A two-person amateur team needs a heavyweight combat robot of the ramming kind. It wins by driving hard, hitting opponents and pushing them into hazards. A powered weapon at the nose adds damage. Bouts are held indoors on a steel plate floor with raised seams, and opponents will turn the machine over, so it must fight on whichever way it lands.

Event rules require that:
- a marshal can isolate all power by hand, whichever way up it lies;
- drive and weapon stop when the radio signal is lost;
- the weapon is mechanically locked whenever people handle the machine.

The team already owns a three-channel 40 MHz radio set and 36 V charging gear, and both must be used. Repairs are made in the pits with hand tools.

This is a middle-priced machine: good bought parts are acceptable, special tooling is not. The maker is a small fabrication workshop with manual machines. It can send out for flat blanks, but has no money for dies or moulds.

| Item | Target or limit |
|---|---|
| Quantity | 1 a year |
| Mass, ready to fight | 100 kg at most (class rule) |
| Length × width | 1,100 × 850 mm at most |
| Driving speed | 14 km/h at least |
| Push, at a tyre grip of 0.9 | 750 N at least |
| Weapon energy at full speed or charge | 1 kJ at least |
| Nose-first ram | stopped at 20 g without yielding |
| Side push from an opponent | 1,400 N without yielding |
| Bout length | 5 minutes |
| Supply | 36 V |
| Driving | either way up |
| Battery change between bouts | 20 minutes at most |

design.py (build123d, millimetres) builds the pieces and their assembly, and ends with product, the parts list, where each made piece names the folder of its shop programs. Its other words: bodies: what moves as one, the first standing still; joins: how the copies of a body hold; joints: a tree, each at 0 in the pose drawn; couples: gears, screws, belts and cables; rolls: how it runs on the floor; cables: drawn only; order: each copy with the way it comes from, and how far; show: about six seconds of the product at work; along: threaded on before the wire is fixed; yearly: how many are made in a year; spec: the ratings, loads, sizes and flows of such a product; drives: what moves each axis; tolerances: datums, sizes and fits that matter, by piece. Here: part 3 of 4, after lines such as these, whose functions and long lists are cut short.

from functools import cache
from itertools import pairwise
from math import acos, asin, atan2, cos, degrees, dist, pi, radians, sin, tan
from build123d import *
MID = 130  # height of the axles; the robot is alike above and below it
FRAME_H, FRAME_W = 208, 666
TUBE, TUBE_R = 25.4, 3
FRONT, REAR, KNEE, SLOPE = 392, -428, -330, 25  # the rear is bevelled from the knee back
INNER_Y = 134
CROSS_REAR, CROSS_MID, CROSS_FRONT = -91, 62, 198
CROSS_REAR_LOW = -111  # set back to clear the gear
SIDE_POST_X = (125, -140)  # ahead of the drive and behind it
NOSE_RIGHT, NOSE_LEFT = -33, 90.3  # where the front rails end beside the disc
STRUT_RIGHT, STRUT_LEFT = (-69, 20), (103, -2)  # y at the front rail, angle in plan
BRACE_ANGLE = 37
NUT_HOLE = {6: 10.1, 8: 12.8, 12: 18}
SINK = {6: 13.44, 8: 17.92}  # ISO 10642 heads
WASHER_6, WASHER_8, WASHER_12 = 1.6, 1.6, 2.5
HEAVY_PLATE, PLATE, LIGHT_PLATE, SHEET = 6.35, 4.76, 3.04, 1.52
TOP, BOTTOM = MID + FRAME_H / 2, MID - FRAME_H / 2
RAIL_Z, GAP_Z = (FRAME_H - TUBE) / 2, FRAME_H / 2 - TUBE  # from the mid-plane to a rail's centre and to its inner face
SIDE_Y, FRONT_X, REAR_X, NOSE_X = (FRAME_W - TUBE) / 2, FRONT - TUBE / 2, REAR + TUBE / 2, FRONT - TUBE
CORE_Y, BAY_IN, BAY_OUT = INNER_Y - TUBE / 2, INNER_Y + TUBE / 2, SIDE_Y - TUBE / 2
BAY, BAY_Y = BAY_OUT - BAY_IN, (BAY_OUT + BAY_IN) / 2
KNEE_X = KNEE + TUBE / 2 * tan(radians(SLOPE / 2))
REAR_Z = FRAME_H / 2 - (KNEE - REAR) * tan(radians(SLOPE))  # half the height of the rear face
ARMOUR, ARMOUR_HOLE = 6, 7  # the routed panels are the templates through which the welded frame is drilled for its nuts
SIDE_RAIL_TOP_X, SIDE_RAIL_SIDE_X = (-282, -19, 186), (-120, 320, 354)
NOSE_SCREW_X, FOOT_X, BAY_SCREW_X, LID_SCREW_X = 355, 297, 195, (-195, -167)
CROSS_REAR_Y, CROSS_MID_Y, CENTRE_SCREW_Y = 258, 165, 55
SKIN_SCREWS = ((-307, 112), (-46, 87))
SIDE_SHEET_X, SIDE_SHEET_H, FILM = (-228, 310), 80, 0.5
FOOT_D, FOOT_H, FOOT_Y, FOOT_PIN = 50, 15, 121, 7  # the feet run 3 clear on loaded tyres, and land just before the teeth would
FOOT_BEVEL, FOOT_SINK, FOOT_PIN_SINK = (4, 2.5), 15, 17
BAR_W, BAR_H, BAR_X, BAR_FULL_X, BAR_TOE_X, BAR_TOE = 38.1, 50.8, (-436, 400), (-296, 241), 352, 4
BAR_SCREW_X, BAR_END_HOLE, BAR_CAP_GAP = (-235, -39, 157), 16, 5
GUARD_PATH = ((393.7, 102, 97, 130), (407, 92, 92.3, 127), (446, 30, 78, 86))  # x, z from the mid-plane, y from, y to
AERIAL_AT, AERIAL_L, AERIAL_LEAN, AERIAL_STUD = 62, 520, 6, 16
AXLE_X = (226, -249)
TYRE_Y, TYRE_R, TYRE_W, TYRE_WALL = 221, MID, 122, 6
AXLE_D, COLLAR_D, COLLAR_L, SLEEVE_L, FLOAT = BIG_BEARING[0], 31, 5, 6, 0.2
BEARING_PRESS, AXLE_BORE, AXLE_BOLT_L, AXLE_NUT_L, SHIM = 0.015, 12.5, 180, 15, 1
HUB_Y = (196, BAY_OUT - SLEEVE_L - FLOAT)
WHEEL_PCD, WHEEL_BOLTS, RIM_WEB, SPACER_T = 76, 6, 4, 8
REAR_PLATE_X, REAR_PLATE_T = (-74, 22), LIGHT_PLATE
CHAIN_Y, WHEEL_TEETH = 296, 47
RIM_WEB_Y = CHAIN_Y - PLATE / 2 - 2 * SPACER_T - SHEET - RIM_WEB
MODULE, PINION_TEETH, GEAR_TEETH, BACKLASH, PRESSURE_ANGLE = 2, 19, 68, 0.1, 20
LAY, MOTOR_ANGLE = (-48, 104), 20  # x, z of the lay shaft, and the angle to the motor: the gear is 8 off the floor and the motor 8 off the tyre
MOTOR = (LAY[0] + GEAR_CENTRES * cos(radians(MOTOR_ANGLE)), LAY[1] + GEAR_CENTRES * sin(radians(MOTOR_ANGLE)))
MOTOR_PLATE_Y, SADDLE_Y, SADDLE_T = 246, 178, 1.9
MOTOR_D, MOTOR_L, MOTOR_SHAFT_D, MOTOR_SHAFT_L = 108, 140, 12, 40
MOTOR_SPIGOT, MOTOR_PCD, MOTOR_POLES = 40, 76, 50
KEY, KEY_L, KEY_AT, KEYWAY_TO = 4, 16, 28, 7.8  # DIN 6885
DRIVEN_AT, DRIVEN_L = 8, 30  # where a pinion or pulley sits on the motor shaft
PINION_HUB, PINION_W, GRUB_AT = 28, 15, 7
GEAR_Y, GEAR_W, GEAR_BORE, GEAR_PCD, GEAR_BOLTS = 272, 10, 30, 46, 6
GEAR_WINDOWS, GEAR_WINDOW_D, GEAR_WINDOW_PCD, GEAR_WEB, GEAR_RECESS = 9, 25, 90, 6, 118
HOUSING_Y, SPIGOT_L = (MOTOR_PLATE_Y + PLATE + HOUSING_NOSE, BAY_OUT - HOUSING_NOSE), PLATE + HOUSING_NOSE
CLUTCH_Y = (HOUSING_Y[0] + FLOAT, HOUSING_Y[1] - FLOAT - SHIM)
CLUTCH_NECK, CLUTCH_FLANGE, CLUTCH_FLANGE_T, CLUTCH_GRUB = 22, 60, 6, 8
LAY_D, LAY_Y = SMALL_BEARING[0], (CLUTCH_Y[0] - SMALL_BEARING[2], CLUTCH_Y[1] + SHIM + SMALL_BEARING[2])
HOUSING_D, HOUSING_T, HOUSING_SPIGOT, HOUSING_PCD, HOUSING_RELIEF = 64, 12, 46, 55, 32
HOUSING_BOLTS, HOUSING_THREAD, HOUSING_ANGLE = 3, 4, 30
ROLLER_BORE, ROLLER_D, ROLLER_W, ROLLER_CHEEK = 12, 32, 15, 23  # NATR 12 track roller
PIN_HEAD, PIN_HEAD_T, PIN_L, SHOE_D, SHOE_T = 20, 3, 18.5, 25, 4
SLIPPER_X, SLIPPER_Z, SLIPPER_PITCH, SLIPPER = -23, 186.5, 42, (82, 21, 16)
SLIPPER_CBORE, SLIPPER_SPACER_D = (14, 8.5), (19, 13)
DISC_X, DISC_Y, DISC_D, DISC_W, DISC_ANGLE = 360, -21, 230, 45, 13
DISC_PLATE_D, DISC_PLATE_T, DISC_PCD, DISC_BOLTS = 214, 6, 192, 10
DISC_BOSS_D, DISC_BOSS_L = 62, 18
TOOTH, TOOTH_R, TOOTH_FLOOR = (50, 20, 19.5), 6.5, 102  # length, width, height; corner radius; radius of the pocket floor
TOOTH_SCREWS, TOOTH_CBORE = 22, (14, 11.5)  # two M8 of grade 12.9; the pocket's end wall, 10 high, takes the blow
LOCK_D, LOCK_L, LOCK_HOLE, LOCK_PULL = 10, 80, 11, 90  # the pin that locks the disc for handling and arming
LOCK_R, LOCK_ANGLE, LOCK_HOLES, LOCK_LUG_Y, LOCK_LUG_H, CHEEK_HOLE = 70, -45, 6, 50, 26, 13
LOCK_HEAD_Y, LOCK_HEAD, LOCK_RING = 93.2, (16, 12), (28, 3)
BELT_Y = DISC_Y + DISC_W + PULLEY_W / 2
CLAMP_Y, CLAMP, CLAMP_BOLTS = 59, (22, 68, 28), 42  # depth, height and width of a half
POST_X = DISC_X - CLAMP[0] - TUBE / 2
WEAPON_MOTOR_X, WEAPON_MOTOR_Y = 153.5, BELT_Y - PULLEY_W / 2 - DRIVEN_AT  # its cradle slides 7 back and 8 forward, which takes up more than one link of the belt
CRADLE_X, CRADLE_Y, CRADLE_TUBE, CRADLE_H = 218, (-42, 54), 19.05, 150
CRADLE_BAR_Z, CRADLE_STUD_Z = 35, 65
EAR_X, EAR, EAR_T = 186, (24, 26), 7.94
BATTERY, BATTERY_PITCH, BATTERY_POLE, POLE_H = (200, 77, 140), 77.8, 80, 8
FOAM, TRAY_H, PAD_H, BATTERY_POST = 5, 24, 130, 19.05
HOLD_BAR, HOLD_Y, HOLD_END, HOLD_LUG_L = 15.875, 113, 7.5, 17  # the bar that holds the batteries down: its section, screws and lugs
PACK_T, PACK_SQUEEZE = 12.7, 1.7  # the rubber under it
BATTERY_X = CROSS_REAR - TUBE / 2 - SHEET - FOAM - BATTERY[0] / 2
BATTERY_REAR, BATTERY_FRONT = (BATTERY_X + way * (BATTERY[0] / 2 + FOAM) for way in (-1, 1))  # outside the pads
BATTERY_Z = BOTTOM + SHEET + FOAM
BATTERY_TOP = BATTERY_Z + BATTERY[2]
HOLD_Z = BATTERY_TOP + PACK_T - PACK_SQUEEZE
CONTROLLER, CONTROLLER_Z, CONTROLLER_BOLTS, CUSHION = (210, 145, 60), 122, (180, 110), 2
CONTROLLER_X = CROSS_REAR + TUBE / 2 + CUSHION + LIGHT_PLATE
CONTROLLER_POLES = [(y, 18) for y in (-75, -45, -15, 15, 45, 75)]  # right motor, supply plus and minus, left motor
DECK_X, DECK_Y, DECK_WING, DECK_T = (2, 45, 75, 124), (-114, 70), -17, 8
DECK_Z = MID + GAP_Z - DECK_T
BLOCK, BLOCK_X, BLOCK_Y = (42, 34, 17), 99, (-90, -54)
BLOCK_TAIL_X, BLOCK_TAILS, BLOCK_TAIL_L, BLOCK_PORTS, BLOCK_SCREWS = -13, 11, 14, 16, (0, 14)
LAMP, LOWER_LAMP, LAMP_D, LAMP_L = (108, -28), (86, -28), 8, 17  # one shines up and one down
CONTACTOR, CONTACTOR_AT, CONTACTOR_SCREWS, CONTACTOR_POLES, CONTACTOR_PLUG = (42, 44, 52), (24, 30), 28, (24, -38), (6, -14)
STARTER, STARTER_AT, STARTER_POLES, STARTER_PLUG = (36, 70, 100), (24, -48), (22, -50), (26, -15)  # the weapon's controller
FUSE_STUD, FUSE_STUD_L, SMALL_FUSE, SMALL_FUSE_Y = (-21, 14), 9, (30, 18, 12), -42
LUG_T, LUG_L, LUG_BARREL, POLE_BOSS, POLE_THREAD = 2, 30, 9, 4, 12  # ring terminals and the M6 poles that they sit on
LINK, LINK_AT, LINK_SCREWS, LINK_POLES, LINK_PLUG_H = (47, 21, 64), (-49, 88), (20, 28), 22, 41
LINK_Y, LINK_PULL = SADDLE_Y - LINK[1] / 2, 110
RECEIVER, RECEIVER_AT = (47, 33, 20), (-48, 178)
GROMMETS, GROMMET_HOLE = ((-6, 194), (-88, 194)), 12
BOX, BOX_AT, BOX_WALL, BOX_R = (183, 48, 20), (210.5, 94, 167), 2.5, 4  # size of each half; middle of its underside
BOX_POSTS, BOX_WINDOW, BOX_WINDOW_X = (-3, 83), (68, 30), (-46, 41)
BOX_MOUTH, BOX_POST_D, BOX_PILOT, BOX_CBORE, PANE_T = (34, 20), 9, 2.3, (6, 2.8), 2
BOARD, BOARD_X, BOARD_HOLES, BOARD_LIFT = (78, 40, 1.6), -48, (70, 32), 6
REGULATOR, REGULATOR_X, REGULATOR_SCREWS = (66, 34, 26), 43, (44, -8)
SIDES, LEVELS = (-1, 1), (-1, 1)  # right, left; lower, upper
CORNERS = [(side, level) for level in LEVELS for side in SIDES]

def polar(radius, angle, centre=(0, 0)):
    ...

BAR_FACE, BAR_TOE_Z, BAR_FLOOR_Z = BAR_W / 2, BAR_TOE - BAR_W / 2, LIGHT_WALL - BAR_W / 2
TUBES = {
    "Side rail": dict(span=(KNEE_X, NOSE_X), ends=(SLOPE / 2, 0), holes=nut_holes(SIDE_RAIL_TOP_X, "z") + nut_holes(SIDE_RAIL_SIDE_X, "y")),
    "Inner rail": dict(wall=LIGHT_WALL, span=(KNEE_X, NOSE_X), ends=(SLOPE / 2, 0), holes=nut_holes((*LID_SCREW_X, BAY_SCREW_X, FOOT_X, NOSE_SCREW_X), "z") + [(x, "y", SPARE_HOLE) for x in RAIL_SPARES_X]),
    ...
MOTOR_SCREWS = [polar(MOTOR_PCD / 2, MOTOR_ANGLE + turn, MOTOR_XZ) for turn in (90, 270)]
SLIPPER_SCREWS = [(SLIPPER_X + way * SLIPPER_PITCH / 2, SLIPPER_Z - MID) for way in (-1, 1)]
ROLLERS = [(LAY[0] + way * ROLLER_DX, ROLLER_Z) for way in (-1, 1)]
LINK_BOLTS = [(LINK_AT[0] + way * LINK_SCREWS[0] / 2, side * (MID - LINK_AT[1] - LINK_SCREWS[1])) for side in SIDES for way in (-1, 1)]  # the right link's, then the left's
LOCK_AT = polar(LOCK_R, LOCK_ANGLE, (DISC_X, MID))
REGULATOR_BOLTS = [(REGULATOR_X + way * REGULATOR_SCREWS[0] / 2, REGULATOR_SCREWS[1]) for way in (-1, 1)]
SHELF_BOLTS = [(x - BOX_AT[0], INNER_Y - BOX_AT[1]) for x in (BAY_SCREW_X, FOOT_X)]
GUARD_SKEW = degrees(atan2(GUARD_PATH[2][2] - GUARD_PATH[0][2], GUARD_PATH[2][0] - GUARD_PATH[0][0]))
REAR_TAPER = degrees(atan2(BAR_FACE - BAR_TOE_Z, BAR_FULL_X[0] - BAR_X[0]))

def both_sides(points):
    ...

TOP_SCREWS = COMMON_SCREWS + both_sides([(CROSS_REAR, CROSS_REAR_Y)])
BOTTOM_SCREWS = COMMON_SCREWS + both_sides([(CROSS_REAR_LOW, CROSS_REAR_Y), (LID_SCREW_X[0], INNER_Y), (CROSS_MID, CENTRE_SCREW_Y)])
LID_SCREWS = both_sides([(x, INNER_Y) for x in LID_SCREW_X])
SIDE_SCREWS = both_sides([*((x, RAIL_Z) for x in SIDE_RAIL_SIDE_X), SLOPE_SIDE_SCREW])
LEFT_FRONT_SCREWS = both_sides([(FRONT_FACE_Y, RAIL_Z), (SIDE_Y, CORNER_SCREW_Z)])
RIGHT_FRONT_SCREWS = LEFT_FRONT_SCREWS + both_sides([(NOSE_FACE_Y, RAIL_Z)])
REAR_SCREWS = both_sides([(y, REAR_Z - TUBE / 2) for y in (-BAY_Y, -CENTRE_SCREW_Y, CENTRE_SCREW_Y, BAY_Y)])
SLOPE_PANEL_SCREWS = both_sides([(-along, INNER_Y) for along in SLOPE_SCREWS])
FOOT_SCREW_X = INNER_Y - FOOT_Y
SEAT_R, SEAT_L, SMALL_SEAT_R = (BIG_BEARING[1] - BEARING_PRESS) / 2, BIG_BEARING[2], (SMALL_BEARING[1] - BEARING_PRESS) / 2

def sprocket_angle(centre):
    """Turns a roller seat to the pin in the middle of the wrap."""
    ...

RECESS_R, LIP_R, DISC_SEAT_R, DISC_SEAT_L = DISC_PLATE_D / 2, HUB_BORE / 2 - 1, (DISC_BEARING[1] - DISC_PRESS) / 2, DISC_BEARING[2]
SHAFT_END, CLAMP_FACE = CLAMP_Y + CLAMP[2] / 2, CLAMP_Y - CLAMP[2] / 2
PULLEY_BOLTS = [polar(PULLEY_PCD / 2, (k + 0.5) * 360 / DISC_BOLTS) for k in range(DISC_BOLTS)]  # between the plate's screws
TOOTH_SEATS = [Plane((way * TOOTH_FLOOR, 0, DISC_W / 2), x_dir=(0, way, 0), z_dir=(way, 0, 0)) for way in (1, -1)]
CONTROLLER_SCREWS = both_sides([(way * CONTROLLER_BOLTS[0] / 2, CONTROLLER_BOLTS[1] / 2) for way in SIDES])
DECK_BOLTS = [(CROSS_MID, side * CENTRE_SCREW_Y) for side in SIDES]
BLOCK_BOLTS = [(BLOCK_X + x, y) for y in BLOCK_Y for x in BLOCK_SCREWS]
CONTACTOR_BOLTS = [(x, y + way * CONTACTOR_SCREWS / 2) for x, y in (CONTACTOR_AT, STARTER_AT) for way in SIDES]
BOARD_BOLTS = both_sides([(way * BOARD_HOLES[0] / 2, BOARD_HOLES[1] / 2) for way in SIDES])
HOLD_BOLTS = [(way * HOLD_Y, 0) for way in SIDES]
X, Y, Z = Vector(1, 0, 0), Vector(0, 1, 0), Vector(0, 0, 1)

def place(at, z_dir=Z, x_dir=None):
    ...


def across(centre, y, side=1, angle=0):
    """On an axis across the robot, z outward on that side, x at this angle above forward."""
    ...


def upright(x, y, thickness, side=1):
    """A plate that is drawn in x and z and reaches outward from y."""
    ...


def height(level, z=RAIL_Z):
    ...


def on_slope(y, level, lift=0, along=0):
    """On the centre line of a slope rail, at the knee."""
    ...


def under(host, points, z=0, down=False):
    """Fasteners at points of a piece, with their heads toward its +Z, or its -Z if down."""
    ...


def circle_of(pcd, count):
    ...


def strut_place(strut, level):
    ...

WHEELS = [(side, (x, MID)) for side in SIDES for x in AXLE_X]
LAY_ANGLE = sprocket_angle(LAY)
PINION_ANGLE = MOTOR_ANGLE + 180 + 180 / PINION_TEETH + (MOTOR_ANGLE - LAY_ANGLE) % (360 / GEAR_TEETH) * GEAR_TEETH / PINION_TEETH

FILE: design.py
DISC_AXIS, WEAPON_MOTOR = (DISC_X, MID), (WEAPON_MOTOR_X, MID)
TO_PLUS_Y = Rot(-90, 0, 0)
SKIN_Y = FRAME_W / 2 + ARMOUR


def on_wheels(y):
    return [across(centre, y, side, sprocket_angle(centre)) for side, centre in WHEELS]


def on_lay(y):
    return [across(LAY, y, side, LAY_ANGLE) for side in SIDES]


def on_armatures(z):
    return [across(MOTOR, MOTOR_PLATE_Y + z, side, PINION_ANGLE) for side in SIDES] + [across(WEAPON_MOTOR, WEAPON_MOTOR_Y + z)]


def on_axles(y):
    return [across(centre, y, side) for side, centre in WHEELS]


def on_outer_plates(lift):
    return [across((x, MID), BAY_OUT + thickness + lift, side) for side in SIDES for x, thickness in zip(AXLE_X, (PLATE, REAR_PLATE_T))]


def on_links(lift):
    """The right link stands upright and the left one hangs, so that one of them faces up whichever way the robot lies."""
    return [place((LINK_AT[0], side * LINK_Y, MID + side * (MID - LINK_AT[1] - lift)), -side * Z) for side in SIDES]


def on_link_bolts(y, way):
    return [across((x, MID + z), way * y, way * (1 if z > 0 else -1)) for x, z in LINK_BOLTS]


def on_rollers(y):
    return [across(centre, y, side) for side in SIDES for centre in ROLLERS]


def on_disc(y):
    return across(DISC_AXIS, y, 1, DISC_ANGLE)


def on_cradle(x, way):
    return [place((x, y, height(level, CRADLE_STUD_Z)), way * X) for level in LEVELS for y in CRADLE_Y]


def on_clamps(x):
    return [place((x, side * CLAMP_Y, height(level, CLAMP_BOLTS / 2)), X) for side, level in CORNERS]


PLACES = {
    "Side rail": [place((0, side * SIDE_Y, height(level)), level * Z) for side, level in CORNERS],
    "Inner rail": [place((0, side * INNER_Y, height(level)), level * Z) for side, level in CORNERS],
    "Outer slope": [on_slope(side * SIDE_Y, level) for side, level in CORNERS],
    "Inner slope": [on_slope(side * INNER_Y, level) for side, level in CORNERS],
    "Outer rear post": [place((REAR_X, side * SIDE_Y, MID), -X, Z) for side in SIDES],
    "Inner rear post": [place((REAR_X, side * INNER_Y, MID), -X, Z) for side in SIDES],
    "Right front rail": [place((FRONT_X, -BAY_OUT, height(level)), Z, Y) for level in LEVELS],
    "Left front rail": [place((FRONT_X, BAY_OUT, height(level)), Z, -Y) for level in LEVELS],
    "Corner block": [place((FRONT_X, side * SIDE_Y, height(level)), X) for side, level in CORNERS],
    "Corner post": [place((FRONT_X, side * SIDE_Y, MID), X, Z) for side in SIDES],
    "Inner post": [place((FRONT_X, side * INNER_Y, MID), X, Z) for side in SIDES],
    "Side post": [place((x, side * SIDE_Y, MID), X, Z) for side in SIDES for x in SIDE_POST_X],
    "Shaft post": [place((POST_X, side * CLAMP_Y, MID), X, Z) for side in SIDES],
    "Front brace": [place((FRONT_X, side * BAY_Y, MID), Z, -side * Y) * Rot(0, -BRACE_ANGLE, 0) for side in SIDES],
    "Tail rail": [place((REAR_X, side * BAY_Y, height(level, REAR_Z - TUBE / 2)), Z, Y) for side, level in CORNERS],
    "Rear bay rail": [place((CROSS_REAR if level > 0 else CROSS_REAR_LOW, side * BAY_Y, height(level)), Z, side * Y) for side, level in CORNERS],
    "Front bay rail": [place((CROSS_MID, side * BAY_Y, height(level)), Z, side * Y) for side, level in CORNERS],
    "Centre rail": [place((x, 0, height(level)), way, Y) for level in LEVELS for x, way in ((CROSS_REAR, X), (CROSS_MID, Z), (CROSS_FRONT, Z))]
    + [place((REAR_X, 0, height(level, REAR_Z - TUBE / 2)), X, Y) for level in LEVELS],
    "Right nose strut": [strut_place(STRUT_RIGHT, level) for level in LEVELS],
    "Left nose strut": [strut_place(STRUT_LEFT, level) for level in LEVELS],
    "Right gusset": [Pos(0, 0, z) for z in (BOTTOM, MID - GAP_Z - LIGHT_PLATE, MID + GAP_Z, TOP - LIGHT_PLATE)],
    "Left gusset": [Pos(0, 0, z) for z in (MID - GAP_Z - LIGHT_PLATE, MID + GAP_Z)],
    "Inner wheel plate": [upright(x, BAY_IN - PLATE, PLATE, side) for side in SIDES for x in AXLE_X],
    "Front wheel plate": [upright(AXLE_X[0], BAY_OUT, PLATE, side) for side in SIDES],
    "Rear wheel plate": [upright(AXLE_X[1], BAY_OUT, REAR_PLATE_T, side) for side in SIDES],
    "Motor plate": [upright(0, MOTOR_PLATE_Y, PLATE, side) for side in SIDES],
    "Gear plate": [upright(0, BAY_OUT, PLATE, side) for side in SIDES],
    "Motor saddle": [upright(0, SADDLE_Y, SADDLE_T, side) for side in SIDES],
    "Cradle lug": [place((EAR_X, y, height(level, CRADLE_STUD_Z)), X, level * Y) for level in LEVELS for y in CRADLE_Y],
    "Post web": [place((POST_X, side * (CLAMP_Y + TUBE / 2), MID), X, side * Y) for side in SIDES],
    "Post strip": [place((POST_X - TUBE / 2, side * CLAMP_Y, MID), X, Z) for side in SIDES],
    "Lock lug": [place((LOCK_AT[0], LOCK_LUG_Y, LOCK_AT[1]), Y)],
    "Rail cap": [place((FRONT_X, y, height(level)), way) for y, way in ((NOSE_RIGHT, Y), (NOSE_LEFT, -Y)) for level in LEVELS],
    "Battery post": [place((BATTERY_FRONT + BATTERY_POST / 2, k * BATTERY_PITCH, MID), X, Z) for k in (-1, 0, 1)]
    + [place((x, side * (CORE_Y + BATTERY_POST / 2), MID), X, Z) for x in (BATTERY_REAR + BATTERY_POST / 2, BATTERY_X) for side in SIDES],
    "Battery lug": [place((BATTERY_X, side * HOLD_Y, HOLD_Z - EAR_T), Z, side * Y) for side in SIDES],
    "Hold-down bar": [place((BATTERY_X, 0, HOLD_Z + HOLD_BAR / 2), Z, Y)],
    "Battery bar": [place((BATTERY_REAR - TUBE / 2, 0, BATTERY_Z + BATTERY[2] / 2), Z, Y)],
    "Radio shelf": [Pos(*BOX_AT) * Pos(0, 0, -LIGHT_PLATE)],
    "Shelf spacer": under(Pos(*BOX_AT), SHELF_BOLTS),
    "Battery tray": [Pos(BATTERY_X, 0, BOTTOM)],
    "Pulley guard": [Pos(FRONT, 0, MID)],

    "Guard cheek": [Pos(FRONT + 1.2, GUARD_PATH[0][2] - 1, MID) * Rot(0, 0, GUARD_SKEW) * Rot(90, 0, 0)],
    "Cradle post": [place((CRADLE_X, y, MID), X, Z) for y in CRADLE_Y],
    "Post cap": [Pos(CRADLE_X, y, MID + CRADLE_H / 2) for y in CRADLE_Y],
    "Crush tube": on_cradle(CRADLE_X, 1),
    "Cradle bar": [place((CRADLE_X, 0, height(level, CRADLE_BAR_Z)), Z, Y) for level in LEVELS],
    "Cradle plate": [across(WEAPON_MOTOR, WEAPON_MOTOR_Y)],
    "Side bar": [across((0, MID), SKIN_Y + BAR_W / 2, side) for side in SIDES],
    "Front spike": [place((FRONT, side * SIDE_Y, height(level)), X) for side, level in CORNERS],
    "Rear spike": [place((REAR, side * SIDE_Y, MID), -X) for side in SIDES],
    "Top panel": [Pos(0, 0, TOP)],
    "Bottom panel": [Pos(0, 0, BOTTOM - ARMOUR)],
    "Side panel": [across((0, MID), FRAME_W / 2, side) for side in SIDES],
    "Right front panel": [place((FRONT, 0, MID), X, -Y)],
    "Left front panel": [place((FRONT, 0, MID), X, Y)],
    "Rear panel": [place((REAR, 0, MID), -X, Y)],
    "Slope panel": [on_slope(0, level, TUBE / 2, KNEE_X - KNEE) for level in LEVELS],
    "Lid panel": [Pos(0, 0, TOP + ARMOUR)],
    "Lid skin": [Pos(0, 0, TOP + 2 * ARMOUR)],
    "Side sheet": [place((SIDE_RAIL_SIDE_X[0], side * (SKIN_Y + FILM * (side == level)), height(level)), -level * Y) for side, level in CORNERS],
    "Foot": [place((FOOT_X, side * FOOT_Y, height(level, FRAME_H / 2 + ARMOUR)), level * Z, side * Y) for side, level in CORNERS],
    "Hub": on_wheels(HUB_Y[0]),
    "Axle": on_axles(BAY_IN + SHIM),
    "Axle shim": on_axles(BAY_IN),
    "Axle sleeve": on_axles(BAY_OUT - SLEEVE_L) + [across(DISC_AXIS, -CLAMP_FACE)],
    "Wheel spacer": on_wheels(RIM_WEB_Y + RIM_WEB) + on_wheels(CHAIN_Y - PLATE / 2 - SPACER_T),
    "Chain guard": on_wheels(RIM_WEB_Y + RIM_WEB + SPACER_T),
    "Wheel sprocket": on_wheels(CHAIN_Y - PLATE / 2),
    "Rim": on_wheels(TYRE_Y),
    "Tyre": on_wheels(TYRE_Y),
    "Pinion": on_armatures(DRIVEN_AT)[:2],
    "Gear": on_lay(GEAR_Y),
    "Clutch sprocket": on_lay(CLUTCH_Y[0]),
    "Lay shaft": on_lay(LAY_Y[0]),
    "Lay shim": on_lay(CLUTCH_Y[1]),
    "Bearing housing": [across(LAY, way * y, way * side, HOUSING_ANGLE) for way, y in zip((-1, 1), HOUSING_Y) for side in SIDES],
    **{name: on_rollers(BAY_OUT - SHOE_T - ROLLER_W) for name in ("Chain roller", "Roller race", "Roller pin")},
    "Roller shoe": on_rollers(BAY_OUT - SHOE_T),
    "Chain slipper": [place((SLIPPER_X, side * (CHAIN_Y - SLIPPER[2] / 2), SLIPPER_Z), side * Y, -side * X) for side in SIDES],
    "Slipper spacer": [across((x, MID + z), MOTOR_PLATE_Y + PLATE, side) for side in SIDES for x, z in SLIPPER_SCREWS],
    "Chain": [place((0, side * CHAIN_Y, MID), -Y) for side in SIDES],
    "Wear strip": [place((x, side * CHAIN_Y, height(level, GAP_Z)), -level * Z) for side, level in CORNERS for x in (CROSS_REAR if level > 0 else CROSS_REAR_LOW, CROSS_MID)],
    "Disc ring": [on_disc(DISC_Y)],
    "Disc tooth": [on_disc(DISC_Y) * seat.location for seat in TOOTH_SEATS],
    "Disc plate": [on_disc(DISC_Y)],
    "Disc pulley": [on_disc(DISC_Y + DISC_W)],
    "Disc shaft": [across(DISC_AXIS, 0)],
    "Shaft clamp": [across(DISC_AXIS, CLAMP_Y, side, angle) for angle in (180, 0) for side in SIDES],
    "Motor pulley": on_armatures(DRIVEN_AT)[2:],
    "Belt": [across(WEAPON_MOTOR, BELT_Y)],
    "Lock pin": [across(LOCK_AT, LOCK_HEAD_Y)],
    "Motor": [across(MOTOR, MOTOR_PLATE_Y, side, MOTOR_ANGLE) for side in SIDES] + [across(WEAPON_MOTOR, WEAPON_MOTOR_Y)],
    "Motor armature": on_armatures(0),
    "Key": [armature * Pos(MOTOR_SHAFT_D / 2 - 2.5, 0, KEY_AT) for armature in on_armatures(0)],
    "Big bearing inner": on_wheels(HUB_Y[0]) + on_wheels(HUB_Y[1] - SEAT_L),
    **{name: [on_disc(DISC_Y - DISC_BOSS_L), on_disc(DISC_Y + DISC_W - DISC_SEAT_L)] for name in ("Disc bearing inner", "Disc bearing outer")},
    "Battery": [Pos(BATTERY_X, k * BATTERY_PITCH, BATTERY_Z) for k in (-1, 0, 1)],
    "Fuse": [place((BATTERY_X + BATTERY_POLE, -BATTERY_PITCH, BATTERY_TOP + POLE_H), Z, -Y)],
    "Weapon fuse": [place((CONTACTOR_AT[0] + CONTACTOR[0] / 2 + POLE_BOSS, CONTACTOR_AT[1] - CONTACTOR_POLES[0] / 2, DECK_Z + CONTACTOR_POLES[1]), X)],
    "Small fuse": [place((CROSS_FRONT - TUBE / 2, SMALL_FUSE_Y, height(1)), -X)],
    "Floor pad": [Pos(BATTERY_X, 0, BATTERY_Z - FOAM)],
    "End pad": [place((BATTERY_X + way * BATTERY[0] / 2, 0, BATTERY_Z + PAD_H / 2), way * X) for way in SIDES],
    "Side pad": [across((BATTERY_X, BATTERY_Z + PAD_H / 2), CORE_Y - FOAM, side) for side in SIDES],
    "Top packing": [place((BATTERY_X, 0, HOLD_Z - PACK_T), Z, Y)],
    "Controller plate": [place((CONTROLLER_X - LIGHT_PLATE, 0, MID), X)],
    "Controller cushion": [place((CROSS_REAR + TUBE / 2, 0, height(level)), X) for level in LEVELS],
    "Controller": [place((CONTROLLER_X, 0, CONTROLLER_Z), X)],
    "Deck": [Pos(0, 0, DECK_Z)],
    "Contactor": [Pos(*CONTACTOR_AT, DECK_Z)],
    "Weapon controller": [Pos(*STARTER_AT, DECK_Z)],
    "Positive block": [Pos(BLOCK_X, BLOCK_Y[0], DECK_Z + DECK_T)],
    "Negative block": [Pos(BLOCK_X, BLOCK_Y[1], DECK_Z + DECK_T)],
    "Lamp": [Pos(*LAMP, DECK_Z + DECK_T), place((*LOWER_LAMP, DECK_Z), -Z)],
    "Link socket": on_links(0),
    "Link plug": on_links(LINK[2]),
    "Receiver": [across(RECEIVER_AT, SADDLE_Y + SADDLE_T, -1)],
    "Radio box": [Pos(*BOX_AT)],
    "Radio lid": [Pos(*BOX_AT) * Pos(0, 0, 2 * BOX[2]) * Rot(180, 0, 0)],
    "Radio window": [Pos(*BOX_AT) * Pos(x, 0, 2 * BOX[2] - BOX_WALL - PANE_T) for x in BOX_WINDOW_X],
    "Failsafe board": [Pos(*BOX_AT) * Pos(BOARD_X, 0, BOX_WALL + BOARD_LIFT)],
    "Regulator": [Pos(*BOX_AT) * Pos(REGULATOR_X, 0, BOX_WALL)],
}


def first(name):
    return PLACES[name][0]


def fasteners(name, points, z=0, down=False):
    """The same fasteners on every copy of a piece."""
    return [at for host in PLACES[name] for at in under(host, points, z, down)]


def captive_nuts(thread, hosts):
    """Each sleeve nut of this size, with the copy that it is welded into."""
    return [
        (f"{name}-{k + 1}", host * Pos(x, 0, 0) * Rot(90 * (axis == "y"), 0, 0))
        for name in hosts for k, host in enumerate(PLACES[name]) for x, axis, diameter in TUBES[name].get("holes", ()) if diameter == NUT_HOLE[thread]]


FRAME_TUBES = [name for name in TUBES if name not in ("Side bar", "Cradle post")]
CAPTIVE = {"Frame nut": captive_nuts(6, FRAME_TUBES), "Post nut": captive_nuts(8, FRAME_TUBES), "Heavy nut": captive_nuts(12, FRAME_TUBES), "Bar nut": captive_nuts(8, ["Side bar"])}
ORIGIN, STUD_IN = [(0, 0)], 18
BAR_SCREWS = [(x, 0) for x in BAR_SCREW_X]


def terminal(host, at, way, face=Z):
    """A ring terminal on the face of a stud or pole of its host, with its barrel pointing this way."""
    return place((host * Pos(*at)).position, face, Vector(way))


RIGHT_BATTERY, MIDDLE_BATTERY, LEFT_BATTERY = PLACES["Battery"]
POLE_Z, MOTOR_POLE_Z = BATTERY[2] + POLE_H, -MOTOR_L - POLE_BOSS
CONTROLLER_LUGS, STARTER_LUGS = ("right A", "right B", "supply +", "supply -", "left B", "left A"), ("weapon -", "weapon out", "weapon +")
POLE_LUGS = {
    "right battery -": terminal(RIGHT_BATTERY, (-BATTERY_POLE, 0, POLE_Z), Y), "middle battery +": terminal(MIDDLE_BATTERY, (-BATTERY_POLE, 0, POLE_Z), -Y),
    "middle battery -": terminal(MIDDLE_BATTERY, (BATTERY_POLE, 0, POLE_Z), Y), "left battery +": terminal(LEFT_BATTERY, (BATTERY_POLE, 0, POLE_Z), -Y),
    "left battery -": terminal(LEFT_BATTERY, (-BATTERY_POLE, 0, POLE_Z), X),
    **{name: terminal(first("Controller"), (*pole, CONTROLLER[2]), -Z, X) for name, pole in zip(CONTROLLER_LUGS, CONTROLLER_POLES)},
    **{f"{name} motor {pole}": terminal(motor, (way * MOTOR_POLES / 2, 0, MOTOR_POLE_Z), Z if (name, pole) == ("weapon", "A") else -Z, -motor.z_axis.direction)
       for name, motor in zip(("right", "left", "weapon"), PLACES["Motor"]) for pole, way in (("A", 1), ("B", -1))},
    "contactor": terminal(first("Contactor"), (CONTACTOR[0] / 2 + POLE_BOSS, CONTACTOR_POLES[0] / 2, CONTACTOR_POLES[1]), -Z, X),
    **{name: terminal(first("Weapon controller"), (STARTER[0] / 2 + POLE_BOSS, k * STARTER_POLES[0], STARTER_POLES[1]), -Z, X) for k, name in enumerate(STARTER_LUGS, -1)},
}
STUD_LUGS = {"fuse": terminal(first("Fuse"), (0, *FUSE_STUD), polar(1, -60)), "weapon fuse": terminal(first("Weapon fuse"), (0, *FUSE_STUD), -Y, X)}
LUGS = POLE_LUGS | STUD_LUGS
FOOT_HEAD_DEPTH, PIN_HEAD_DEPTH = ((sink - SINK[6]) / 2 for sink in (FOOT_SINK, FOOT_PIN_SINK))
PLACES |= {name: [at for _, at in nuts] for name, nuts in CAPTIVE.items()}
PLACES |= {
    "Big bearing outer": PLACES["Big bearing inner"],
    "Small bearing inner": PLACES["Bearing housing"],
    "Small bearing outer": PLACES["Bearing housing"],
    "Front bar cap": PLACES["Side bar"],
    "Rear bar cap": [bar * Pos(BAR_X[0], 0, BAR_TOE_Z) * Rot(0, -REAR_TAPER, 0) for bar in PLACES["Side bar"]],
    "Aerial": [PLACES["Slope panel"][1] * Pos(-AERIAL_AT, 0, ARMOUR)],
    "Panel screw": fasteners("Top panel", TOP_SCREWS, ARMOUR) + fasteners("Bottom panel", BOTTOM_SCREWS, 0, True) + fasteners("Side panel", SIDE_SCREWS, ARMOUR)
    + fasteners("Right front panel", RIGHT_FRONT_SCREWS, ARMOUR) + fasteners("Left front panel", LEFT_FRONT_SCREWS, ARMOUR)
    + fasteners("Rear panel", REAR_SCREWS, ARMOUR) + fasteners("Slope panel", SLOPE_PANEL_SCREWS, ARMOUR),
    "Weapon motor screw": fasteners("Cradle plate", both_sides([(0, MOTOR_PCD / 2)]), HEAVY_PLATE),
    "Foot screw": fasteners("Foot", [(FOOT_SCREW_X, 0)], FOOT_H - FOOT_HEAD_DEPTH),
    "Foot pin screw": fasteners("Foot", [(-FOOT_PIN, 0)], FOOT_H - PIN_HEAD_DEPTH),
    "Lid screw": fasteners("Lid skin", LID_SCREWS, SHEET),
    "Skin screw": fasteners("Lid skin", both_sides(SKIN_SCREWS), SHEET),
    "Bar screw": fasteners("Side panel", BAR_SCREWS, -WASHER_8, True) + fasteners("Side bar", [(FRONT_X, 0)], BAR_FLOOR_Z),
    "Roller screw": on_rollers(BAY_OUT + PLATE + WASHER_8),
    "Spike stud": fasteners("Front spike", ORIGIN, STUD_IN) + fasteners("Rear spike", ORIGIN, STUD_IN),
    "Axle nut": on_axles(BAY_IN - AXLE_NUT_L / 2),
    "Axle bolt": on_outer_plates(WASHER_12),
    "Clamp bolt": on_clamps(DISC_X + CLAMP[0] + WASHER_12),
    "Wheel bolt": fasteners("Wheel sprocket", circle_of(WHEEL_PCD, WHEEL_BOLTS), PLATE),
    "Gear screw": fasteners("Gear", circle_of(GEAR_PCD, GEAR_BOLTS), GEAR_W - GEAR_WEB, True),
    "Tooth screw": fasteners("Disc tooth", [(way * TOOTH_SCREWS / 2, 0) for way in SIDES], TOOTH[2] - TOOTH_CBORE[1]),
    "Motor screw": [across((x, MID + z), MOTOR_PLATE_Y + PLATE, side) for side in SIDES for x, z in MOTOR_SCREWS],
    "Controller screw": fasteners("Controller", CONTROLLER_SCREWS, -LIGHT_PLATE, True),
    "Mounting screw": fasteners("Controller plate", both_sides([(side * CENTRE_SCREW_Y, RAIL_Z) for side in SIDES]), LIGHT_PLATE) + fasteners("Deck", DECK_BOLTS, -WASHER_6, True),
    "Cable lug": list(LUGS.values()),
    "Pole screw": [lug * Pos(0, 0, LUG_T) for lug in (*POLE_LUGS.values(), first("Weapon fuse"), first("Fuse"))],
    "Stud nut": [lug * Pos(0, 0, LUG_T) for lug in STUD_LUGS.values()],
    "Hold-down screw": fasteners("Hold-down bar", HOLD_BOLTS, HOLD_BAR / 2 + WASHER_6),
    "Cable clip": [place((-135, INNER_Y, MID + GAP_Z), -Z)] + [place((20, side * INNER_Y, MID - GAP_Z)) for side in SIDES]
    + [place((CROSS_REAR, -108, MID + GAP_Z), -Z, Y), place((CROSS_FRONT - TUBE / 2, 15, height(1)), -X)] + [Pos(BATTERY_X, y, HOLD_Z + HOLD_BAR) for y in (-BATTERY_PITCH / 2, BATTERY_PITCH)],
    "Grommet": [across(at, SADDLE_Y, -1) for at in GROMMETS],
    "Housing screw": fasteners("Bearing housing", circle_of(HOUSING_PCD, HOUSING_BOLTS), SPIGOT_L + HOUSING_T),
    "Link screw": on_link_bolts(SADDLE_Y - LINK[1], -1),
    "Block screw": fasteners("Deck", BLOCK_BOLTS, DECK_T + BLOCK[2]),
    "Contactor screw": fasteners("Deck", CONTACTOR_BOLTS, DECK_T),
    "Small screw": fasteners("Radio shelf", REGULATOR_BOLTS, 0, True),
    "Shelf screw": fasteners("Radio shelf", SHELF_BOLTS, 0, True),
    "Disc screw": fasteners("Disc plate", circle_of(DISC_PCD, DISC_BOLTS), 0, True),
    "Pulley screw": fasteners("Disc pulley", PULLEY_BOLTS, 0.3),
    "Cradle screw": on_cradle(EAR_X, -1),
    "Slipper screw": fasteners("Chain slipper", [(way * SLIPPER_PITCH / 2, 0) for way in SIDES], SLIPPER[2] - SLIPPER_CBORE[1]),
    "Grub screw": [hub * Pos(0, MOTOR_SHAFT_D / 2 + 8, z) * TO_PLUS_Y for hub, z in zip(on_armatures(DRIVEN_AT), (GRUB_AT, GRUB_AT, DRIVEN_L - GRUB_AT))]
    + [hub * Pos(0, LAY_D / 2 + 8, CLUTCH_GRUB) * TO_PLUS_Y for hub in PLACES["Clutch sprocket"]],
    "Box screw": fasteners("Radio box", [(x, 0) for x in BOX_POSTS], BOX_CBORE[1], True),
    "Board screw": fasteners("Failsafe board", BOARD_BOLTS, BOARD[2]),
    "Plain nut": on_cradle(CRADLE_X - CRADLE_TUBE / 2, -1) + fasteners("Deck", [LAMP], 0, True) + fasteners("Deck", [LOWER_LAMP], DECK_T),
    "Lock nut M8": on_cradle(CRADLE_X + CRADLE_TUBE / 2, 1) + fasteners("Slipper spacer", ORIGIN, -PLATE, True),
    "Lock nut M5": on_link_bolts(SADDLE_Y + SADDLE_T, 1),
    "Lock nut M6": fasteners("Lid panel", both_sides(SKIN_SCREWS), 0, True) + under(PLACES["Slope panel"][1], [(-AERIAL_AT, 0)], 0, True),
    "Washer M6": fasteners("Deck", DECK_BOLTS, 0, True) + fasteners("Hold-down bar", HOLD_BOLTS, HOLD_BAR / 2),
    "Washer M8": fasteners("Side panel", BAR_SCREWS, 0, True) + on_rollers(BAY_OUT + PLATE),
    "Washer M12": on_outer_plates(0) + on_clamps(DISC_X + CLAMP[0]),
}


# Everything shakes. Liquid thread lock crazes polycarbonate, so screws that pass through plastics into metal have a nylon patch or a lock nut.
LOCKS = dict.fromkeys((
    "Axle bolt", "Wheel bolt", "Gear screw", "Grub screw", "Housing screw", "Motor screw", "Roller screw", "Weapon motor screw", "Clamp bolt", "Disc screw", "Pulley screw",
    "Tooth screw", "Spike stud", "Controller screw", "Shelf screw", "Pole screw", "Stud nut", "Hold-down screw"), "thread lock") | dict.fromkeys((
    "Panel screw", "Foot screw", "Lid screw", "Bar screw", "Mounting screw", "Contactor screw", "Small screw"), "nylon patch")


def titled(name):
    return f"{name}, {LOCKS[name]}" if name in LOCKS else name


def copies(name, *numbers):
    """The names of these copies of a piece, or of all."""
    return [f"{titled(name)}-{n}" for n in numbers or range(1, len(PLACES[name]) + 1)]


def every(*names):
    return [copy for name in names for copy in copies(name)]


def location(copy):
    name, _, number = copy.rpartition("-")
    return PLACES[name.partition(",")[0]][int(number) - 1]


def nearest(copy, others, count=1):
    return sorted(others, key=lambda other: (location(other).position - location(copy).position).length)[:count]


def joined(these, others, kind="weld", count=1):
    """Joins each of these copies to the nearest of the others."""
    return [[copy, other, kind] for copy in these for other in nearest(copy, others, count)]


def on_side(names, side):
    return [copy for copy in names if side * location(copy).position.Y > 0]


def at_level(names, level):
    return [copy for copy in names if level * (location(copy).position.Z - MID) > 0]


def axis_of(copy):
    return tuple(round(v, 4) + 0.0 for v in location(copy).z_axis.direction)


# ---------------------------------------------------------------- joins; the frame is MIG welded
FRONT_RAILS, BAY_RAILS, STRUTS = every("Right front rail", "Left front rail"), every("Rear bay rail", "Front bay rail"), every("Right nose strut", "Left nose strut")
OUTER_PLATES = every("Front wheel plate", "Rear wheel plate", "Gear plate")
INNER_PLATES, BAY_PLATES, WEBS = every("Inner wheel plate"), every("Motor plate", "Motor saddle"), every("Post web")
WELDS = [
    *joined(every("Outer slope", "Corner block") + BAY_RAILS, every("Side rail")),
    *joined(every("Inner slope") + BAY_RAILS + FRONT_RAILS + every("Right nose strut"), every("Inner rail")),
    *joined(every("Outer slope", "Tail rail"), every("Outer rear post")),
    *joined(every("Inner slope", "Tail rail"), every("Inner rear post")),
    *joined(FRONT_RAILS, every("Corner block")),
    *joined(every("Corner block", "Front brace"), every("Corner post")),
    *joined(FRONT_RAILS + every("Front brace"), every("Inner post")),
    *joined(copies("Centre rail")[:6], every("Inner rail"), count=2),
    *joined(copies("Centre rail", 7, 8), every("Inner rear post"), count=2),
    *joined(STRUTS, FRONT_RAILS),
    *joined(STRUTS + every("Cradle lug"), copies("Centre rail", 3, 6)),
    *joined(every("Right gusset"), every("Right nose strut")), *joined(every("Right gusset"), every("Right front rail")),
    *joined(every("Left gusset"), every("Left nose strut")),
    *joined(copies("Shaft post", 1), copies("Right gusset", 2, 3), count=2), *joined(copies("Shaft post", 2), every("Left gusset"), count=2),
    *joined(WEBS, every("Shaft post")), *joined(WEBS, STRUTS, count=2), *joined(WEBS, every("Inner rail"), count=2), ["Lock lug-1", "Shaft post-2", "weld"], *joined(every("Post strip"), every("Shaft post")),
    *[[cap, rail, "weld"] for cap, rail in zip(every("Rail cap"), FRONT_RAILS)], *joined(every("Post cap"), every("Cradle post")),
    *joined(copies("Battery post", 1, 2, 3), copies("Centre rail", 1, 4), count=2), *joined(copies("Battery post")[3:], every("Inner rail"), count=2),
    *joined(every("Battery bar"), copies("Battery post", 4, 5), count=2), *joined(every("Battery lug"), every("Battery post")),
    *joined(OUTER_PLATES + every("Side post"), every("Side rail"), count=2), *joined(INNER_PLATES, every("Inner rail"), count=2),
    *joined(BAY_PLATES, every("Rear bay rail"), count=2), *joined(BAY_PLATES, every("Front bay rail"), count=2),
    *joined(every("Battery tray"), copies("Inner rail", 1, 2) + copies("Centre rail", 1), count=3),
    *joined(every("Axle nut"), INNER_PLATES), ["Guard cheek-1", "Pulley guard-1", "weld"],
    *joined(every("Pulley guard"), every("Left front rail"), count=2),
    *joined(every("Crush tube"), every("Cradle post")), *joined(every("Cradle bar"), every("Cradle post"), count=2), *joined(every("Cradle bar"), every("Cradle plate")),
    *joined(every("Front bar cap", "Rear bar cap"), every("Side bar")),
    *[[f"{name}-{k + 1}", host, "weld"] for name, nuts in CAPTIVE.items() for k, (host, _) in enumerate(nuts)],
]
FITS = [
    *joined(every("Big bearing outer"), every("Hub"), "press"), ["Disc bearing outer-1", "Disc plate-1", "press"], ["Disc bearing outer-2", "Disc pulley-1", "press"],
    *joined(every("Small bearing outer"), every("Bearing housing"), "press"),
    *joined(every("Floor pad", "End pad"), every("Battery tray"), "glue"), *joined(every("Side pad"), copies("Inner rail", 1, 2), "glue"), ["Top packing-1", "Hold-down bar-1", "glue"],
    *joined(copies("Cable clip", 1, 2, 3), every("Inner rail"), "glue"), ["Cable clip-4", "Centre rail-4", "glue"], ["Cable clip-5", "Centre rail-6", "glue"],
    *joined(copies("Cable clip", 6, 7), every("Hold-down bar"), "glue"), *joined(every("Wear strip"), BAY_RAILS, "glue"),
    *joined(every("Side sheet"), every("Side panel"), "glue"), *joined(every("Radio window"), every("Radio lid"), "glue"),
    ["Receiver-1", "Motor saddle-1", "glue"], ["Small fuse-1", "Centre rail-6", "glue"],  # both stick on foam tape
]

# ---------------------------------------------------------------- what moves
SIDE_NAMES = ("right", "left")
WHEEL_NAMES = [f"{side} {end} wheel" for side in SIDE_NAMES for end in ("front", "rear")]
ROLLER_NAMES = [f"{side} {end} roller" for side in SIDE_NAMES for end in ("rear", "front")]


def share(name, n, each):
    """The copies that belong to the nth host, if each has so many."""
    return copies(name)[(n - 1) * each : n * each]


TURNING = {
    **{name: [f"{piece}-{n}" for piece in ("Tyre", "Rim", "Hub", "Chain guard", "Wheel sprocket")] + copies("Wheel spacer", n, n + 4) + copies("Big bearing outer", n, n + 4) + share("Wheel bolt", n, WHEEL_BOLTS)
       for n, name in enumerate(WHEEL_NAMES, 1)},
    **{f"{side} gear": [f"Gear-{n}", f"Clutch sprocket-{n}", f"Lay shaft-{n}", f"Lay shim-{n}"] + copies("Grub screw", n + 3) + copies("Small bearing inner", n, n + 2) + share("Gear screw", n, GEAR_BOLTS)
       for n, side in enumerate(SIDE_NAMES, 1)},
    **{f"{side} motor": [f"{piece}-{n}" for piece in ("Motor armature", "Pinion", "Key")] + copies("Grub screw", n) for n, side in enumerate(SIDE_NAMES, 1)},
    **{name: [f"Chain roller-{n}"] for n, name in enumerate(ROLLER_NAMES, 1)},
    "disc": every("Disc ring", "Disc plate", "Disc pulley", "Disc tooth", "Tooth screw", "Disc screw", "Pulley screw", "Disc bearing outer"),
    "weapon motor": ["Motor armature-3", "Motor pulley-1", "Key-3"] + copies("Grub screw", 3),
}
# The motor cradle and the roller pins are set with a spanner and then bolted tight, and the aerial whips on its spring: all count as frame
BODIES = {"frame": [], **TURNING, "upper link": ["Link plug-1"], "lower link": ["Link plug-2"], "lock": ["Lock pin-1"]}
JOINTS = [
    *[{"name": name, "type": "hinge", "on": "frame", "moves": name, "at": tuple(location(held[0]).position), "axis": (0, 1, 0)} for name, held in TURNING.items()],
    # Either link is pulled out by hand to switch the robot off, the lower one when it lies on its back; the connector's own contact springs keep it in.
    *[{"name": name, "type": "slide", "on": "frame", "moves": name, "at": tuple(location(f"Link plug-{n}").position), "axis": axis_of(f"Link plug-{n}"), "range": [0, LINK_PULL],
       "comes_out": True, "holds_by": [f"Link plug-{n}", f"Link socket-{n}"]} for n, name in enumerate(("upper link", "lower link"), 1)],
    # The locking pin is drawn out sideways, behind the pulley guard, once the robot is armed in the arena.
    {"name": "lock", "type": "slide", "on": "frame", "moves": "lock", "at": tuple(first("Lock pin").position), "axis": (0, 1, 0), "range": [0, LOCK_PULL], "loose": True}]
GEAR_RATIO = GEAR_TEETH / PINION_TEETH
COUPLES = [
    couple for n, side in enumerate(SIDE_NAMES, 1) for couple in (
        {"follows": f"{side} front wheel", "drive": f"{side} rear wheel", "between": copies("Wheel sprocket", 2 * n - 1, 2 * n), "belt": f"Chain-{n}"},
        # The chain's outer side wraps the clutch sprocket and so turns it the other way; the chain doesn't cross itself
        {"follows": f"{side} gear", "drive": f"{side} rear wheel", "between": [f"Clutch sprocket-{n}", f"Wheel sprocket-{2 * n}"], "belt": f"Chain-{n}", "crossed": True},
        {"follows": f"{side} motor", "drive": f"{side} gear", "ratio": -GEAR_RATIO, "between": [f"Pinion-{n}", f"Gear-{n}"]},
        {"follows": f"{side} rear roller", "drive": f"{side} rear wheel", "between": [f"Chain roller-{2 * n - 1}", f"Wheel sprocket-{2 * n}"], "belt": f"Chain-{n}"},
        {"follows": f"{side} front roller", "drive": f"{side} rear wheel", "between": [f"Chain roller-{2 * n}", f"Wheel sprocket-{2 * n}"], "belt": f"Chain-{n}"})
] + [{"follows": "weapon motor", "drive": "disc", "between": ["Motor pulley-1", "Disc pulley-1"], "belt": "Belt-1"}]


# ---------------------------------------------------------------- order of assembly
def put(names, way, travel=300):
    return [{"put": names, "from": tuple(way), "travel": travel}]


def one_by_one(names, way, travel=300):
    return [step for copy in names for step in put([copy], way, travel)]


def routed(names, *moves):
    """moves: from its place outward."""
    return [{"put": names, "path": [tuple(move) for move in moves]}]


def along_axis(names, travel, way=1):
    """Each comes along its own z axis; those that point alike go in together."""
    return [step for axis in dict.fromkeys(map(axis_of, names)) for step in put([copy for copy in names if axis_of(copy) == axis], Vector(axis) * way, travel)]


def group(name, base, *steps):
    return [{"group": name, "steps": [{"put": base}, *(step for some in steps for step in some)]}]


def bearing(size, n):
    return [f"{size} bearing inner-{n}", f"{size} bearing outer-{n}"]


def weld_level(level):
    """The rails of the lower or upper frame."""
    these = lambda *names: at_level(every(*names), level)
    return [
        *put(these("Side rail") + (these("Inner rail") if level > 0 else []), Z), *put(these("Corner block"), Z), *put(these("Right front rail", "Left front rail"), Z),
        *put(these("Rear bay rail", "Front bay rail") + at_level(copies("Centre rail")[:6], level), Z), *put(these("Right nose strut", "Left nose strut"), Z)]


def nut_steps(names):
    """Sleeve nuts go in from the outside of the frame."""
    steps = {}
    for copy in names:
        axis, at = Vector(axis_of(copy)), location(copy).position
        outward = axis.dot(at - MID * Z) > 0
        steps.setdefault(tuple(v + 0.0 for v in (axis if outward else -axis)), []).append(copy)
    return [step for way, nuts in steps.items() for step in put(nuts, way, 30)]


def lug_steps(*names):
    """Ring terminals, and then the screw or nut of each."""
    lugs = [f"Cable lug-{list(LUGS).index(name) + 1}" for name in names]
    return along_axis(lugs, 100) + along_axis([nearest(lug, every("Pole screw", "Stud nut"))[0] for lug in lugs], 100)


def wheel_steps(n):
    out = Vector(axis_of(f"Hub-{n}"))
    return group(
        f"wheel {n}", [f"Hub-{n}"], put(bearing("Big", n), -out, 30), put(bearing("Big", n + 4), out, 30), put([f"Axle-{n}"], -out, 130), put([f"Axle sleeve-{n}"], out, 20),
        put([f"Rim-{n}", f"Tyre-{n}"], out, 160), one_by_one([f"Wheel spacer-{n}", f"Chain guard-{n}", f"Wheel spacer-{n + 4}", f"Wheel sprocket-{n}"], out, 50),
        put(share("Wheel bolt", n, WHEEL_BOLTS), out, 50)) + put([f"@wheel {n}"], Z) + put([f"Axle shim-{n}"], Z)

def drive_steps(n):
    out, motor = SIDES[n - 1] * Y, [f"Motor-{n}", f"Motor armature-{n}"]
    housing = lambda k: group(f"housing {k}", [f"Bearing housing-{k}"], put(bearing("Small", k), -Vector(axis_of(f"Bearing housing-{k}")), 20))
    return [
        *housing(n), *routed([f"@housing {n}"], -10 * out, 15 * X, 250 * Z), *put(share("Housing screw", n, HOUSING_BOLTS), -out, 20),
        *group(f"gear {n}", [f"Clutch sprocket-{n}"], put([f"Gear-{n}"], -out, 50), put(share("Gear screw", n, GEAR_BOLTS), -out, 40)),
        *routed([f"@gear {n}"], 23.5 * X, -200 * Z), *put([f"Lay shaft-{n}"], out, 120), *put([f"Lay shim-{n}"], out, 60), *along_axis(copies("Grub screw", n + 3), 12),
        *housing(n + 2), *put([f"@housing {n + 2}"], out, 50), *put(share("Housing screw", n + 2, HOUSING_BOLTS), out, 40),
        *group(f"motor {n}", motor, put([f"Key-{n}"], location(f"Key-{n}").x_axis.direction, 10), lug_steps(f"{SIDE_NAMES[n - 1]} motor A", f"{SIDE_NAMES[n - 1]} motor B")),
        *routed([f"@motor {n}"], -168 * out, -49 * X, 250 * Z), *put(share("Motor screw", n, 2), out, 100),
        *put([f"Pinion-{n}"], out, 100), *along_axis(copies("Grub screw", n), 12)]


def tensioner_steps(n):
    out, rollers = SIDES[n - 1] * Y, (2 * n - 1, 2 * n)
    return [
        *[step for k, way in zip(rollers, (-60, 30)) for step in (
            *group(f"roller {k}", [f"Roller pin-{k}"], put([f"Roller race-{k}", f"Chain roller-{k}"], out, 30), put([f"Roller shoe-{k}"], out, 30)), *routed([f"@roller {k}"], way * X, -150 * Z))],
        *put(copies("Washer M8", *(k + 6 for k in rollers)), out, 40), *put(copies("Roller screw", *rollers), out, 50),
        *put(share("Slipper spacer", n, 2), Z, 100), *put([f"Chain slipper-{n}"], Z, 100), *put(share("Slipper screw", n, 2), out, 100),
        *put(share("Lock nut M8", n + 2, 2), -out, 35)]


CONTROLLER_NUTS = [f"Frame nut-{k}" for k, (host, _) in enumerate(CAPTIVE["Frame nut"], 1) if host in copies("Centre rail", 1, 4)]
ORDER = [
    {"put": copies("Inner rail", 1, 2)}, *weld_level(-1), *put(["Battery tray-1"], Z),
    *put(copies("Right gusset", 1), -Z, 50), *put(["Right gusset-2", "Left gusset-1"], Z), *put(copies("Cradle lug", 1, 2), Z),
    *put(at_level(every("Outer slope", "Inner slope"), -1), Z), *put(every("Outer rear post", "Inner rear post"), Z),
    *put(every("Corner post", "Inner post", "Side post", "Shaft post", "Battery post") + OUTER_PLATES + INNER_PLATES + BAY_PLATES, Z), *put(every("Front brace", "Battery bar", "Battery lug", "Lock lug") + WEBS, Z),
    *put(at_level(every("Outer slope", "Inner slope"), 1), Z), *put(every("Tail rail") + copies("Centre rail", 7, 8), -X, 50),
    *put(["Right gusset-3", "Left gusset-2"], Z), *weld_level(1), *put(copies("Right gusset", 4), Z), *routed(copies("Cradle lug", 3, 4), -40 * X, 100 * Z),
    *routed(CONTROLLER_NUTS, 30 * X, 300 * Z), *nut_steps([nut for nut in every("Frame nut", "Post nut", "Heavy nut") if nut not in CONTROLLER_NUTS]),
    *[step for side in SIDES for step in routed(on_side(every("Axle nut"), side), 30 * side * Y, 300 * Z)],
    *routed(every("Post strip"), -30 * X, 300 * Z),  # these cover the backs of the posts' nuts, so they come after them
    *put(every("Pulley guard"), X, 100), *routed(every("Guard cheek"), -25 * Y, 100 * X), *[step for cap in every("Rail cap") for step in routed([cap], 5 * Vector(axis_of(cap)), 100 * X)],
    *[step for strip in every("Wear strip") for step in routed([strip], 3 * Vector(axis_of(strip)), (40 if location(strip).position.X < 0 else -40) * X, -100 * Vector(axis_of(strip)))],
    *routed(["Radio shelf-1"], -5 * X, -100 * Y, 300 * X), *routed(every("Shelf spacer"), -30 * X, 60 * Y, 200 * Z), *routed(every("Shelf screw"), -60 * Z, -30 * X, 60 * Y, 250 * Z),
    *group("cradle", copies("Cradle post", 1), put(every("Cradle bar"), Y, 100), put(copies("Cradle post", 2), Y, 50), put(every("Crush tube"), X, 30), put(every("Post cap"), Z, 20), put(every("Cradle plate"), -X, 50)),
    *routed(["@cradle"], -23 * Y, -187 * X, 300 * Z), *routed(copies("Plain nut", 1, 2, 3, 4), -23 * Y, -100 * X, 300 * Z), *put(every("Cradle screw"), -X, 85), *put(copies("Lock nut M8", 1, 2, 3, 4), X, 45),
    *group("weapon motor", ["Motor-3", "Motor armature-3"], put(["Key-3"], X, 10), lug_steps("weapon motor A", "weapon motor B")),
    *routed(["@weapon motor"], -4 * Y, -3.5 * X, -37 * Y, -42 * X, 35 * Y, -123 * X, 35 * Y, 300 * Z), *put(every("Weapon motor screw"), Y, 350),
    *routed(["Motor pulley-1"], 34 * Y, -25 * X, 200 * Z), *along_axis(copies("Grub screw", 3), 12),
    # The radio box is wired on the bench: its leads are plugged on to the board before the lid goes on, and their free ends are plugged in later.
    *group(
        "radio", ["Radio box-1"], put(every("Failsafe board", "Regulator"), Z, 50), put(every("Board screw"), Z, 40),
        group("radio lid", ["Radio lid-1"], put(every("Radio window"), -Z, 30)), put(["@radio lid"], Z, 40), put(every("Box screw"), -Z, 40)),
    *routed(["@radio"], -200 * X, -55 * Y, -225 * X, 150 * Z), *put(every("Small screw"), -Z, 30),
    *drive_steps(1), *drive_steps(2), *tensioner_steps(1), *tensioner_steps(2),
    *[step for n in range(1, 5) for step in wheel_steps(n)], *along_axis(copies("Washer M12")[:4], 30), *along_axis(every("Axle bolt"), 210),
    *[{"put": [chain], "in_place": "opened"} for chain in every("Chain")],
    *group(
        "disc", ["Disc ring-1"], along_axis(every("Disc tooth"), 30), along_axis(every("Tooth screw"), 30),
        put(["Disc plate-1"], -Y, 30), put(every("Disc screw"), -Y, 30), put(bearing("Disc", 1), -Y, 30),
        put(["Disc pulley-1"], Y, 50), put(every("Pulley screw"), Y, 50), put(bearing("Disc", 2), Y, 50), put(["Disc shaft-1"], Y, 160), put(["Axle sleeve-5"], -Y, 50)),
    *put(copies("Shaft clamp", 1, 2), X, 40), *put(["@disc"], X, 300),
    *put(copies("Shaft clamp", 3, 4), X, 40), *put(copies("Washer M12")[4:], X, 100), *put(every("Clamp bolt"), X, 150),
    {"put": ["Belt-1"], "in_place": "opened"}, *put(["Lock pin-1"], Y, LOCK_PULL),  # the belt is parted at a link, threaded round the cradle's bars and joined again
    *routed(every("Grommet"), -15 * Y, 5 * X), *routed(["Cable clip-1"], -2 * Z, -30 * Y, 200 * Z), *routed(["Cable clip-4"], -2 * Z, 30 * X, 200 * Z),
    *[step for n, side in enumerate(SIDES, 2) for step in routed([f"Cable clip-{n}"], -30 * side * Y, -100 * Z)],
    *[step for n, side in enumerate(SIDES, 1) for step in (
        *put([f"Link socket-{n}", f"Link plug-{n}"], -side * Z, 200), *routed(share("Link screw", n, 2), -85 * side * Y, 200 * Z), *routed(share("Lock nut M5", n, 2), 20 * side * Y, 200 * Z))],
    *put(["Receiver-1"], Z, 100), *put(["Small fuse-1", "Cable clip-5"], Z, 50),
    *group(
        "deck", ["Deck-1"], put(every("Contactor", "Weapon controller"), -Z, 30), put(every("Contactor screw"), Z, 30), lug_steps("contactor", *STARTER_LUGS),
        put(["Weapon fuse-1"], X, 30), put(every("Pole screw")[-2:-1], X, 50), lug_steps("weapon fuse")),
    *routed(["@deck"], -3 * Z, -77 * X, 300 * Z), *routed(copies("Washer M6", 1, 2), -25 * Z, 22 * X, -200 * Z), *routed(copies("Mounting screw", 5, 6), -25 * Z, 22 * X, -200 * Z),
    *put(every("Positive block", "Negative block") + ["Lamp-1"], Z, 100), *routed(["Plain nut-5"], -12 * Z, -22 * X, -200 * Z), *put(["Lamp-2"], -Z, 200), *put(["Plain nut-6"], Z, 50),
    *put(every("Block screw"), Z, 100), *routed(every("Controller cushion"), 10 * X, 300 * Z),
    *group("controller", ["Controller plate-1"], put(["Controller-1"], X, 30), put(every("Controller screw"), -X, 30), lug_steps(*CONTROLLER_LUGS)),
    *routed(["@controller"], 4 * X, 250 * Z),
    *[step for level in LEVELS for step in routed(at_level(copies("Mounting screw")[:4], level), 25 * X, 100 * level * Z)],
    *routed(["Floor pad-1"], 100 * Z, -350 * X), *put(every("End pad"), Z),
    *[step for name, numbers in (("Side pad", (1, 2)), ("Battery", (1, 3))) for n, side in zip(numbers, SIDES) for step in routed([f"{name}-{n}"], -20 * side * Y, 300 * Z)],  # these slide in under the lugs
    *put(["Battery-2"], Z), *group("hold-down", ["Hold-down bar-1"], put(["Top packing-1"], -Z, 20), put(copies("Cable clip", 6, 7), Z, 20)),
    *put(["@hold-down"], Z, 100), *put(copies("Washer M6", 3, 4), Z, 100), *put(every("Hold-down screw"), Z, 100), *lug_steps(*[name for name in LUGS if "battery" in name]),
    *group("fuse", ["Fuse-1"], lug_steps("fuse")), *put(["@fuse"], Z, 100), *put(every("Pole screw")[-1:], Z, 100),
    # The spikes are screwed on before the armour, which their corners would strike; each base is dressed until it stops square.
    *along_axis(every("Spike stud"), 50), *along_axis(every("Front spike", "Rear spike"), 50),
    *[step for n, side in enumerate(SIDES, 1) for step in (
        *group(f"side bar {n}", [f"Side bar-{n}"], put(share("Bar nut", n, 3) + [f"Front bar cap-{n}", f"Rear bar cap-{n}"], side * Y, 50)),
        *group(f"side {n}", [f"Side panel-{n}"], put(on_side(every("Side sheet"), side), side * Y, 20), put([f"@side bar {n}"], side * Y, 20),
               put(share("Washer M8", n, 3), -side * Y, 20), put(share("Bar screw", n, 3), -side * Y, 40)),
        *put([f"@side {n}"], side * Y, 50), *put(copies("Bar screw", n + 6), side * Y, 50))],
    *put(["Top panel-1"], Z, 50), *put(["Bottom panel-1"], -Z, 50), *put(every("Right front panel", "Left front panel"), X, 120), *put(["Rear panel-1"], -X, 50),
    *group("aerial", ["Slope panel-2"], along_axis(["Aerial-1"], 30), along_axis(["Lock nut M6-5"], 30)),
    *put(["@aerial"], axis_of("Slope panel-2"), 60), *along_axis(["Slope panel-1"], 60), *along_axis(every("Panel screw"), 30),
    *along_axis(every("Foot"), 30), *along_axis(every("Foot screw", "Foot pin screw"), 50),
    *group("lid", ["Lid panel-1"], put(["Lid skin-1"], Z, 20), put(every("Skin screw"), Z, 30), put(copies("Lock nut M6", 1, 2, 3, 4), -Z, 20)),
    *put(["@lid"], Z, 100), *put(every("Lid screw"), Z, 50),
]


# ---------------------------------------------------------------- wiring
def cable(d, finish, *corners):
    """A lead along these corners, each rounded with a little over three diameters."""
    points = [Vector(corner) for corner in corners]
    ways = [(b - a).normalized() for a, b in pairwise(points)]
    through = [(points[0], ways[0])]
    for corner, (before, after) in zip(points[1:], pairwise(ways)):
        back = 3.2 * d * tan(radians(before.get_angle(after) / 2))
        through += [(corner - before * back, before), (corner + after * back, after)]
    return {"d": d, "finish": finish, "through": [["frame", tuple(at), tuple(way)] for at, way in [*through, (points[-1], ways[-1])]]}


def cores(finishes, *corners):
    """Thin wires side by side along the same corners."""
    shifts = [Vector(1, 1, 1) * CORE * (k - (len(finishes) - 1) / 2) for k in range(len(finishes))]
    return [cable(CORE, finish, *(Vector(corner) + shift for corner in corners)) for finish, shift in zip(finishes, shifts)]


def lug(name, beyond=0):
    """The mouth of a ring terminal's barrel, or a point straight beyond it."""
    return (LUGS[name] * Pos(LUG_L + beyond, 0, LUG_BARREL / 2)).position


def level_with(point, z):
    return Vector(point.X, point.Y, z)


def from_above_or_below(start, z, end, *between):
    """The corners of a lead that leaves and arrives upright, and crosses at height z."""
    return [start, level_with(start, z), *((x, y, z) for x, y in between), level_with(end, z), end]


def tail(block, k):
    return (first(f"{block} block") * Pos(BLOCK_TAIL_X, k * BLOCK_TAILS, -BLOCK_TAIL_L)).position
